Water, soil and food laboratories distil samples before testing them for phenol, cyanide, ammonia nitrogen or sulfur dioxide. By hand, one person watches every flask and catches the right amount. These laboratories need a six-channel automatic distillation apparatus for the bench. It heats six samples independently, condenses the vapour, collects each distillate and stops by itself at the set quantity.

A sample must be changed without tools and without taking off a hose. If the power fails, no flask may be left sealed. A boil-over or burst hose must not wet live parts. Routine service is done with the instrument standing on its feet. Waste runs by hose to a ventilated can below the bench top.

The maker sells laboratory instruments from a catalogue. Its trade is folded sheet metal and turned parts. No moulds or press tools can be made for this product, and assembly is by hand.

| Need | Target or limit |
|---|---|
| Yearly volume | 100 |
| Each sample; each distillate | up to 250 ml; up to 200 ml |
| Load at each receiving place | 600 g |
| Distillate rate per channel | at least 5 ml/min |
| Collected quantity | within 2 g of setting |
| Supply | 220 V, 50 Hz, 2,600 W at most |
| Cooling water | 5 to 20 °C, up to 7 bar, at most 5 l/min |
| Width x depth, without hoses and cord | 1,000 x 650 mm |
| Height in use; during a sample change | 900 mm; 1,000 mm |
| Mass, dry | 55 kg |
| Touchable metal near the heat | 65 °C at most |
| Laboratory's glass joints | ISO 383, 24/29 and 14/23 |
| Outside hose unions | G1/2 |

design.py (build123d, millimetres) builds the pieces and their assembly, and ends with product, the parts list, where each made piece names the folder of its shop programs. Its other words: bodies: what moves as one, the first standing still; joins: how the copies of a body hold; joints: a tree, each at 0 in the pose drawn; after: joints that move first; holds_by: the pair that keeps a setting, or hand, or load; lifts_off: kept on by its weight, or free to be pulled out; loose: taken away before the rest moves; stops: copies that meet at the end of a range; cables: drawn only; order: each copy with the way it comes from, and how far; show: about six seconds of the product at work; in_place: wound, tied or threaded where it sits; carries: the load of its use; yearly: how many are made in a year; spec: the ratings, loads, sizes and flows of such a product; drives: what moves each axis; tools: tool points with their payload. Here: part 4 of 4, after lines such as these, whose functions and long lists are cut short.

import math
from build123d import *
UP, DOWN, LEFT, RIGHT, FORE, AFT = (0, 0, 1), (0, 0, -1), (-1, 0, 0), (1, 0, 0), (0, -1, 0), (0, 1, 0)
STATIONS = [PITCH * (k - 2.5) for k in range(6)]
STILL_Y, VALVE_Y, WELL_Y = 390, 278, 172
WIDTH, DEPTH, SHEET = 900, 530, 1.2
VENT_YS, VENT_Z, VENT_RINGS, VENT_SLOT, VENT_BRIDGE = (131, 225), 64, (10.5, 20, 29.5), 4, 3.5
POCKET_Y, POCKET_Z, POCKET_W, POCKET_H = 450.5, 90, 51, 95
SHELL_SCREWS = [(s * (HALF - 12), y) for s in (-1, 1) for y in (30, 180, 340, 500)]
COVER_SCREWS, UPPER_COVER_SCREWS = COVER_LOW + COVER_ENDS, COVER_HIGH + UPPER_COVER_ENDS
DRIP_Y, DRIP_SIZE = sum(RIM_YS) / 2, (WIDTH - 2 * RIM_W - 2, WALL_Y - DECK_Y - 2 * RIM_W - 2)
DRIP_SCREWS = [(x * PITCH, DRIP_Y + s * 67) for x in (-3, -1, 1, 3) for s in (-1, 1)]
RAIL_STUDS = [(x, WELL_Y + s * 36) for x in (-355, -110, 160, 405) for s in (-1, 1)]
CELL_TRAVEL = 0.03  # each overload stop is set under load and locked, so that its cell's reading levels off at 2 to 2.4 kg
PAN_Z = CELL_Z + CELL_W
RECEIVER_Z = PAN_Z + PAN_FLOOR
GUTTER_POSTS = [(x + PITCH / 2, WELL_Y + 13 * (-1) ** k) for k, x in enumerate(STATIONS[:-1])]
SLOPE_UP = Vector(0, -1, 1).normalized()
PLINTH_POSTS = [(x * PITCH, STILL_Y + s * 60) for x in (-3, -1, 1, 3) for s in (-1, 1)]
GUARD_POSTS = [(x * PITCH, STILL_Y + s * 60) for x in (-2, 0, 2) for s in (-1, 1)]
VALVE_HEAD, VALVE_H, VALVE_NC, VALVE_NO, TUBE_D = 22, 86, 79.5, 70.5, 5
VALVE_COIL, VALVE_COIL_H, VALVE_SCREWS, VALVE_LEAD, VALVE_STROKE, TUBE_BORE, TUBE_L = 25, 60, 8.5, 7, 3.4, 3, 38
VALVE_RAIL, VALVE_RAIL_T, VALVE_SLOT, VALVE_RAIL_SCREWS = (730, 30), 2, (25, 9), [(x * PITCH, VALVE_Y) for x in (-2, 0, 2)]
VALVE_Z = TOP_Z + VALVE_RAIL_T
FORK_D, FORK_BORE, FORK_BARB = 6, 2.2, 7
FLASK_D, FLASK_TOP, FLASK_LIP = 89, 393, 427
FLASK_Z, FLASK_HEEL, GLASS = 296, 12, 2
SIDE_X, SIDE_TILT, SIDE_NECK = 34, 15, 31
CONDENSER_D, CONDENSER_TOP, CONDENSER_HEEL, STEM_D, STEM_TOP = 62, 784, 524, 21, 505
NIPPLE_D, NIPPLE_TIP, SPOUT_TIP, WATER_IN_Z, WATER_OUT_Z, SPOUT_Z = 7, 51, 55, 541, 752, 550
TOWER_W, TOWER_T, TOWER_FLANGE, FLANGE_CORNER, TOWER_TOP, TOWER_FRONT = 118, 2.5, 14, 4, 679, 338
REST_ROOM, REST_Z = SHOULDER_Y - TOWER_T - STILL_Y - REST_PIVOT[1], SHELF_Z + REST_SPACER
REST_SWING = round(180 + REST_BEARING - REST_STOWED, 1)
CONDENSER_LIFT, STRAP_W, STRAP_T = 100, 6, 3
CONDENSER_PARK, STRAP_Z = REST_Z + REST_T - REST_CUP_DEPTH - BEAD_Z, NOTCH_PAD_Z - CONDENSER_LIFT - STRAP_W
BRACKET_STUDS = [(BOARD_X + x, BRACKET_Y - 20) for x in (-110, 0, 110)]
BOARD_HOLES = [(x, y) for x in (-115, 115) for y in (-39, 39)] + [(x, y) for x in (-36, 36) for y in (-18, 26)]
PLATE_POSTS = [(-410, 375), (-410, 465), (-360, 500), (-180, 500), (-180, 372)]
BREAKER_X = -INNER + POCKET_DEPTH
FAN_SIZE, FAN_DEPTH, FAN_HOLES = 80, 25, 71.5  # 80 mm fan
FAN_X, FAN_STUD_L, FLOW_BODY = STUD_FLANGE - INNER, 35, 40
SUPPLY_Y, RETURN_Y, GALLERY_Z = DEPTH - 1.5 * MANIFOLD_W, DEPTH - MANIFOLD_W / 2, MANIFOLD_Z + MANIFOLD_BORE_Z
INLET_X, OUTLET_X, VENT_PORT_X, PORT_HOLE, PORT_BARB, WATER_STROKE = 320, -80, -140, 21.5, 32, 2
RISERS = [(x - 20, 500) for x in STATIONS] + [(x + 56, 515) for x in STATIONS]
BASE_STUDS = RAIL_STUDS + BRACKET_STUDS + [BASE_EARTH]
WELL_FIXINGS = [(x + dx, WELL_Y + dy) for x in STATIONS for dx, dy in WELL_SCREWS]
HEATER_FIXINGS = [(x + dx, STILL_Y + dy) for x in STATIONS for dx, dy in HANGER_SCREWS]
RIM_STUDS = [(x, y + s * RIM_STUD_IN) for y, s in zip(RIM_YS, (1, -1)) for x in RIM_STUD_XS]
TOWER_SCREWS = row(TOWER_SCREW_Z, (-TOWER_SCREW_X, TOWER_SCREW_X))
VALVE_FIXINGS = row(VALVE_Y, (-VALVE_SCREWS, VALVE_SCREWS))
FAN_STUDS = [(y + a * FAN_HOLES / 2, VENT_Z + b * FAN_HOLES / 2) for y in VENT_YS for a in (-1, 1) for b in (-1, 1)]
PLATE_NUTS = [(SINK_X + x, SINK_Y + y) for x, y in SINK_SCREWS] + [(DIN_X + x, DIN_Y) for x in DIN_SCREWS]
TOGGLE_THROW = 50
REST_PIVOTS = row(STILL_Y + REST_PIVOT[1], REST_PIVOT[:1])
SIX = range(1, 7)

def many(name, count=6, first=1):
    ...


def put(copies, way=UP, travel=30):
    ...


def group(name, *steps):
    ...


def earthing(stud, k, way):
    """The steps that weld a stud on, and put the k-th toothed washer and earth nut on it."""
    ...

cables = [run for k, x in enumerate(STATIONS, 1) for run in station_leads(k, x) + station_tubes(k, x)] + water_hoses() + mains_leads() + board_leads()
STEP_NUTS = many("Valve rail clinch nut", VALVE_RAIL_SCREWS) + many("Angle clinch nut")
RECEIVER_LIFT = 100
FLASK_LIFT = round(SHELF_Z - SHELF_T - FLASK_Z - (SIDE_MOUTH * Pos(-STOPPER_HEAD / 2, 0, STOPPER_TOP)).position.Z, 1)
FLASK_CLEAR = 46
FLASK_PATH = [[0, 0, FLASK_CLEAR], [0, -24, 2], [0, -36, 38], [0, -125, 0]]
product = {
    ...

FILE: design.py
    "joints": [
        *[joint for k, x in enumerate(STATIONS, 1) for joint in (
            {"name": f"valve {k}", "type": "slide", "on": "frame", "moves": f"plunger {k}", "at": [x, VALVE_Y, VALVE_Z + 40], "axis": DOWN, "range": [0, VALVE_STROKE]},
            {"name": f"weigh {k}", "type": "slide", "on": "frame", "moves": f"pan {k}", "at": [x, WELL_Y, PAN_Z], "axis": DOWN, "range": [0, CELL_TRAVEL],
             "holds_by": [f"Load cell-{k}", f"Load cell live end-{k}"]},
            {"name": f"receiver lift {k}", "type": "slide", "on": f"pan {k}", "moves": f"receiver {k}", "at": [x, WELL_Y, RECEIVER_Z], "axis": UP, "range": [0, RECEIVER_LIFT], "loose": True},
            {"name": f"condenser lift {k}", "type": "slide", "on": "frame", "moves": f"condenser {k}", "at": [x, STILL_Y, FLASK_LIP], "axis": UP, "range": [0, CONDENSER_LIFT], "holds_by": "hand"},
            {"name": f"rest {k}", "type": "hinge", "on": "frame", "moves": f"rest {k}", "at": [*REST_PIVOTS[k - 1], REST_Z], "axis": UP, "range": [0, REST_SWING],
             "holds_by": [f"Rest wave spring-{k}", f"Condenser rest-{k}"], "after": {f"condenser lift {k}": CONDENSER_LIFT}},
            {"name": f"flask lift {k}", "type": "slide", "on": "frame", "moves": f"flask {k}", "at": [x, STILL_Y, FLASK_Z], "axis": UP, "range": [0, FLASK_LIFT],
             "lifts_off": True, "holds_by": "hand", "after": {f"condenser lift {k}": CONDENSER_PARK, f"rest {k}": REST_SWING}})],
        *[{"name": f"cabinet fan {k}", "type": "hinge", "on": "frame", "moves": f"cabinet fan rotor {k}", "at": [FAN_X + FAN_DEPTH / 2, y, VENT_Z], "axis": RIGHT} for k, y in enumerate(VENT_YS, 1)],
        {"name": "water valve", "type": "slide", "on": "frame", "moves": "water plunger", "at": [INLET_X, SUPPLY_Y, GALLERY_Z + 20], "axis": UP, "range": [0, WATER_STROKE]},
        {"name": "main switch", "type": "hinge", "on": "frame", "moves": "toggle", "at": [BREAKER_X - 2, POCKET_Y, POCKET_Z], "axis": FORE, "range": [0, TOGGLE_THROW],
         "holds_by": ["Breaker-1", "Breaker toggle-1"]},
    ],
    "stops": [{"joint": f"{joint} {k}", "at": end, "between": [f"{a}-{k}", f"{b}-{k}"]} for k in SIX for joint, end, a, b in (
        ("weigh", CELL_TRAVEL, "Load cell live end", "Overload stop"), ("flask lift", 0, "Flask", "Heater"), ("flask lift", FLASK_LIFT, "Stopper", "Shelf"),
        ("condenser lift", 0, "Condenser", "Flask"), ("condenser lift", CONDENSER_LIFT, "Stop strap", "Notch pad"),
        ("rest", 0, "Condenser rest", "Tower"), ("rest", REST_SWING, "Condenser rest", "Tower"))],
    "drives": [
        *[{"joint": f"valve {k}", "by": [f"Pinch valve-{k}", f"Valve plunger-{k}"], "rated": 8, "peak": 12, "speed": 60} for k in SIX],
        *[{"joint": f"cabinet fan {k}", "by": [f"Cabinet fan-{k}", f"Cabinet fan rotor-{k}"], "rated": 0.004, "peak": 0.008, "speed": 16800} for k in (1, 2)],
        {"joint": "water valve", "by": ["Water valve-1", "Water valve plunger-1"], "rated": 6, "peak": 9, "speed": 60},
    ],
    "tools": [{"on": f"Pan-{k}", "at": [x, WELL_Y, RECEIVER_Z], "payload_kg": 0.6} for k, x in enumerate(STATIONS, 1)],
    "carries": [{"on": [f"Pan-{k}"], "newtons": 7} for k in SIX],
    "cables": cables,
    # Each weldment is coated before anything is screwed to it, and leads and hoses go on with their nuts and clamps; the steps name neither
    "order": [
        group("base panel", put("Base-1"), put(many("Base stud", BASE_STUDS) + many("Plate standoff", PLATE_POSTS), DOWN), put(many("Cover clinch nut", 3), FORE)),
        put("@base panel"),
        put(many("Foot"), DOWN), put(many("Foot nut") + ["Toothed washer-1"]), put("Earth nut-1"),
        put(["Cord gland-1", "Waste port-1"], AFT, 40), put(["Gland nut-1", "Port nut-1"], FORE, 40),
        {"put": ["Hose trough-1"], "path": [[0, -30, 0], [0, 0, 60]]}, put("Large hose clamp-8", FORE),

        group("plate", put("Electrical plate-1"), put(many("Plate clinch nut", PLATE_NUTS), DOWN)),
        put("@plate"), put(many("Plate screw", PLATE_POSTS)),
        put(["Heat sink-1", "DIN rail-1"]), put(many("Sink screw", 4) + many("DIN rail screw", 2)),
        put(many("Solid-state relay")), put(many("Relay screw", 12)),
        put(["Mains filter-1", "Contactor-1", *many("Fuse terminal"), "Neutral block-1", "Earth terminal-1", "Power supply-1"], LEFT, 240), put("Comb busbar-1"),

        group("controller", put("Board bracket-1"), put(many("Board standoff", BOARD_HOLES), FORE), put("Controller board-1", AFT), put(many("Board screw", BOARD_HOLES), AFT)),
        put("@controller"), put(many("Bracket nut", BRACKET_STUDS)),

        group("supply manifold", put("Manifold-1"), put(many("Manifold hose tail")), put("Pipe plug-1", DOWN), put("Pressure reducer-1", RIGHT), put(many("Small hose clamp")), put("Large hose clamp-2", RIGHT)),
        group("return manifold", put("Manifold-2"), put(many("Manifold hose tail", 6, 7)), put("Coolant sensor-1", DOWN), put("Flow meter-1", LEFT), put(many("Small hose clamp", 6, 7)), put("Large hose clamp-4", LEFT)),
        group("vent manifold", put("Manifold-3"), put(many("Vent hose tail")), put("Pipe plug-2", DOWN), put("Large hose tail-1", RIGHT), put("Large hose clamp-6", RIGHT)),
        group("tray", put("Spill tray-1"), put("Drip edge-1", AFT), put("Tray drain-1", DOWN), put("Port nut-5", AFT), *earthing("Heater earth stud-1", 6, DOWN), put("Edge trim-1"),
              put(["Water valve-1", "Water valve plunger-1", *many("Elbow port", 2)], FORE), put(many("Port nut", 3, 2), AFT),
              put(["Large hose clamp-1", "Large hose clamp-5"], LEFT, 20), put("Large hose clamp-3", RIGHT, 20),
              *[put(f"@{name} manifold", FORE) for name in ("vent", "return", "supply")], put(many("Manifold bolt", 2) + many("Vent manifold bolt", 2), AFT, 55),
              put(many("Manifold washer", 4), FORE), put(many("Manifold nut", 4), FORE)),

        group("left panel", put("Left side-1"), put(many("Skirt clinch nut", 4)), put(many("Cover clinch nut", 3, 7), FORE),
              put(["Tray runner-1", "Earth stud-1", *many("Pocket stud", 2), *many("Fan stud", FAN_STUDS)], RIGHT)),
        group("right panel", put("Right side-1"), put(many("Skirt clinch nut", 4, 5)), put(many("Cover clinch nut", 3, 10), FORE), put("Tray runner-2", LEFT)),
        group("step panel", put("Step-1"), put(STEP_NUTS, DOWN, 10), put(many("Tower clinch nut", TOWER_SCREWS), AFT, 10), put(many("Cover clinch nut", 3, 4), FORE, 10), put("Lead rail-1", AFT)),
        group("apron panel", put("Apron-1"), put(many("Deck clinch nut", DRIP_SCREWS), DOWN, 10)),
        group("rim", put(many("Long rim", 2)), put("Short rim-1", LEFT), put("Short rim-2", RIGHT), put(many("Rim stud", RIM_STUDS), DOWN)),
        group("pocket", put("Switch pocket-1"), *earthing("Earth stud-2", 3, AFT), put(["Breaker-1", "Breaker toggle-1"], RIGHT), put(many("Breaker screw", 2), LEFT)),
        group("screen", put("Screen housing-1"), put(many("Screen insert", 4) + many("Housing insert", 4), -SLOPE_UP), put("Screen gasket-1", -SLOPE_UP, 60),
              put(["Screen-1", "Screen panel-1"], -SLOPE_UP, 60), put(many("Screen screw", 4), -SLOPE_UP)),
        group("cover", put("Rear cover-1"), *earthing("Earth stud-3", 4, FORE)),
        group("upper cover", put("Upper rear cover-1"), *earthing("Earth stud-4", 5, FORE)),
        group("guard", put("Heater guard-1"), *earthing("Heater earth stud-2", 7, DOWN), put(many("Vent grommet") + many("Collar ring"))),
        group("plinth", put("Plinth-1"), put("Band back-1", FORE), put(many("Plinth standoff", PLINTH_POSTS) + many("Guard weld bush", GUARD_POSTS)), put(many("Hanger clinch nut", HEATER_FIXINGS), DOWN)),
        group("band", put("Band-1"), put(many("Band clinch nut", 4), FORE, 10)),
        group("valves", put("Valve rail-1"), put(many("Pinch valve") + many("Valve plunger")), put(many("Valve screw", VALVE_FIXINGS), DOWN)),
        # Thermocouple and bulb are fed up through cup and jacket and laid down on it; no lead or capillary is twisted or parted, and a bowl lifts off them again
        *[group(f"heater {k}", put(f"Heater cup-{k}"), put(f"Heater hanger-{k}", DOWN, 60), *earthing(f"Heater earth stud-{k + 2}", k + 7, DOWN), put(f"Insulating jacket-{k}", UP, 90),
                put([f"Thermocouple-{k}", f"Cut-out bulb-{k}"], UP, 50), put([f"Heater-{k}", f"Heater collar-{k}"], UP, 110),
                *[put(many(name, 2, 2 * k - 1), DOWN) for name in ("Heater washer", "Heater nut")]) for k in SIX],
        *[group(f"tower {k}", put(f"Tower-{k}"), put(f"Shelf-{k}", FORE), put(f"Tower angle-{k}", AFT), put(f"Notch pad-{k}", DOWN),
                *[put(f"{name}-{k}") for name in ("Stem pad", "Rest spacer", "Condenser rest", "Rest wave spring", "Rest pivot")], put(f"Rest nut-{k}", DOWN)) for k in SIX],
        group("cabinet", put("@step panel"), put("@apron panel", FORE), put("@left panel", LEFT), put("@right panel", RIGHT),
              put(many("Grommet", RISERS)), put("Grommet-13", SLOPE_UP),
              put("@pocket", RIGHT, 120), put("Toothed washer-2", RIGHT, 120), put(many("Pocket nut", 2) + ["Earth nut-2"], RIGHT, 120),
              put("@rim"), put(many("Rim nut", RIM_STUDS), DOWN, 12), put("@screen", SLOPE_UP), put(many("Housing screw", 4), -SLOPE_UP),
              put("@plinth", UP, 130), put(many("Plinth screw", PLINTH_POSTS), DOWN)),
        put("@cabinet", UP, 260), put(many("Cabinet screw", SHELL_SCREWS), DOWN),

        # Fans, scales and gutter go in through the deck's opening, and come out the same way with the instrument standing on its feet
        *[{"put": [f"Cabinet fan-{k}", f"Cabinet fan rotor-{k}"], "path": [[FAN_STUD_L + 10, 0, 0], [0, DRIP_Y - y, 0], [0, 0, 130]]} for k, y in enumerate(VENT_YS, 1)],
        put(many("Fan nut", FAN_STUDS), RIGHT, 20),
        group("scales", put("Cell rail-1"), put(many("Cell spacer")), put(many("Load cell") + many("Load cell live end")), put(many("Cell screw", 12), DOWN),
              put(many("Overload stop"), DOWN), put(many("Stop nut"), DOWN)),
        put("@scales", UP, 140), put(many("Rail nut", RAIL_STUDS), UP, 140),
        group("gutter", put("Gutter-1"), put(many("Gutter collar")), put(many("Gutter weld bush", GUTTER_POSTS) + ["Drain elbow-1"], DOWN), put("Large hose clamp-7", AFT)),
        {"put": ["@gutter"], "path": [[0, 0, 40], [0, -2, 0], [0, 0, 90]]}, put(many("Gutter screw", GUTTER_POSTS), UP, 120),
        put(many("Pan"), UP, 100), put(many("Pan screw", 12), UP, 110),
        group("wells", put("Drip plate-1"), put(many("Well"), UP, 100), put(many("Well screw", WELL_FIXINGS), DOWN)),
        put("Deck gasket-1"), put("@wells", UP, 100), put(many("Drip plate screw", DRIP_SCREWS)),

        # Valves and heaters go in from above. Each cut-out hangs on its heater's capillary: it is passed down first, and then nutted into the base from the open back.
        # Leads and capillaries are laid against the step's wall and tied up under the lead rail before the tray slides in below them.
        put("@valves", UP, 70), put(many("Valve rail screw", VALVE_RAIL_SCREWS)), put("@band", UP, 95), put(many("Band screw", 4), AFT),
        *[put(f"@heater {k}", UP, 110) for k in SIX], put(many("Hanger screw", HEATER_FIXINGS)),
        {"put": many("Thermal cut-out"), "path": [[0, -20, 0], [0, 0, 70], [0, 100, 0]]}, put(many("Cut-out nut"), AFT), put("@guard", UP, 40), put(many("Guard screw", GUARD_POSTS)),
        *[put(f"@tower {k}", UP, 110) for k in SIX], put(many("Tower screw", TOWER_SCREWS), FORE), put(many("Angle screw")),
        put("@tray", AFT, 270), put(many("Tray screw", 2), AFT),
        {"put": ["@cover"], "path": [[0, 6, 0], [0, 0, -3], [0, 40, 0]]}, put("@upper cover", AFT), put(many("Cover screw", COVER_SCREWS + UPPER_COVER_SCREWS), AFT),

        put(many("Outlet tube") + many("Vent tube"), RIGHT, 20), put(many("Tube fork"), AFT, 12),
        *[group(f"flask {k}", put(f"Flask-{k}"), put(f"Stopper-{k}", (math.sin(math.radians(SIDE_TILT)), 0, math.cos(math.radians(SIDE_TILT))))) for k in SIX],
        *[{"put": [f"@flask {k}"], "path": FLASK_PATH} for k in SIX],
        put(many("Condenser"), UP, TOWER_TOP - FLASK_TOP), {"put": many("Stop strap"), "in_place": "tied"}, put(many("Receiver"), UP, RECEIVER_LIFT), put("Mains plug-1"),
    ],
    "show": [
        {"move": {f"condenser lift {k}": CONDENSER_LIFT for k in SIX} | {f"receiver lift {k}": RECEIVER_LIFT for k in SIX}, "seconds": 0.8},
        {"move": {f"rest {k}": REST_SWING for k in SIX}, "seconds": 0.4},
        {"move": {f"condenser lift {k}": CONDENSER_PARK for k in SIX}, "seconds": 0.2},
        {"move": {f"flask lift {k}": FLASK_CLEAR for k in SIX}, "seconds": 0.6},
        {"move": {f"{name} lift {k}": 0 for name in ("flask", "receiver") for k in SIX}, "seconds": 0.6},
        {"move": {f"condenser lift {k}": CONDENSER_LIFT for k in SIX}, "seconds": 0.2},
        {"move": {f"rest {k}": 0 for k in SIX}, "seconds": 0.4},
        {"move": {f"condenser lift {k}": 0 for k in SIX}, "seconds": 0.7},
        {"move": {"main switch": TOGGLE_THROW}, "seconds": 0.3},
        {"move": {f"valve {k}": VALVE_STROKE for k in SIX} | {"water valve": WATER_STROKE}, "seconds": 0.3},
        {"move": {f"weigh {k}": CELL_TRAVEL / 2 for k in SIX} | {f"cabinet fan {k}": 2160 for k in (1, 2)}, "seconds": 1.5, "steady": True},
        {"move": {f"valve {k}": 0 for k in SIX} | {"water valve": 0}, "seconds": 0.3},
        {"move": {f"receiver lift {k}": RECEIVER_LIFT for k in SIX} | {f"weigh {k}": 0 for k in SIX}, "seconds": 0.7},
    ],
    "spec": {
        "size": [WIDTH, None, CONDENSER_TOP],
        "grams": 46000,
        "volts": 220,
        "watts": 2600,
        "mates": [[port, "G1/2"] for port in ("Water valve-1", *many("Elbow port", 2), "Waste port-1", "Tray drain-1")],
        "hot": {heater: 400 for heater in many("Heater")},
        "flows": [
            {"of": "water", "bar": 0.5, "in": [STATIONS[0] - NIPPLE_TIP + 2, STILL_Y, WATER_IN_Z], "out": [STATIONS[0] + NIPPLE_TIP - 2, STILL_Y, WATER_OUT_Z], "bore": 4},
            *[{"of": fluid, "bar": 0.1, "in": [STATIONS[0], VALVE_Y + TUBE_L / 2 - FORK_BARB - 1, VALVE_Z + z], "out": [STATIONS[0], VALVE_Y - TUBE_L / 2 + 1, VALVE_Z + z],
               "open": {"valve 1": stroke}, "shut": {"valve 1": VALVE_STROKE - stroke}, "bore": 2} for fluid, z, stroke in (("water", VALVE_NC, VALVE_STROKE), ("air", VALVE_NO, 0))],
        ],
    },
}
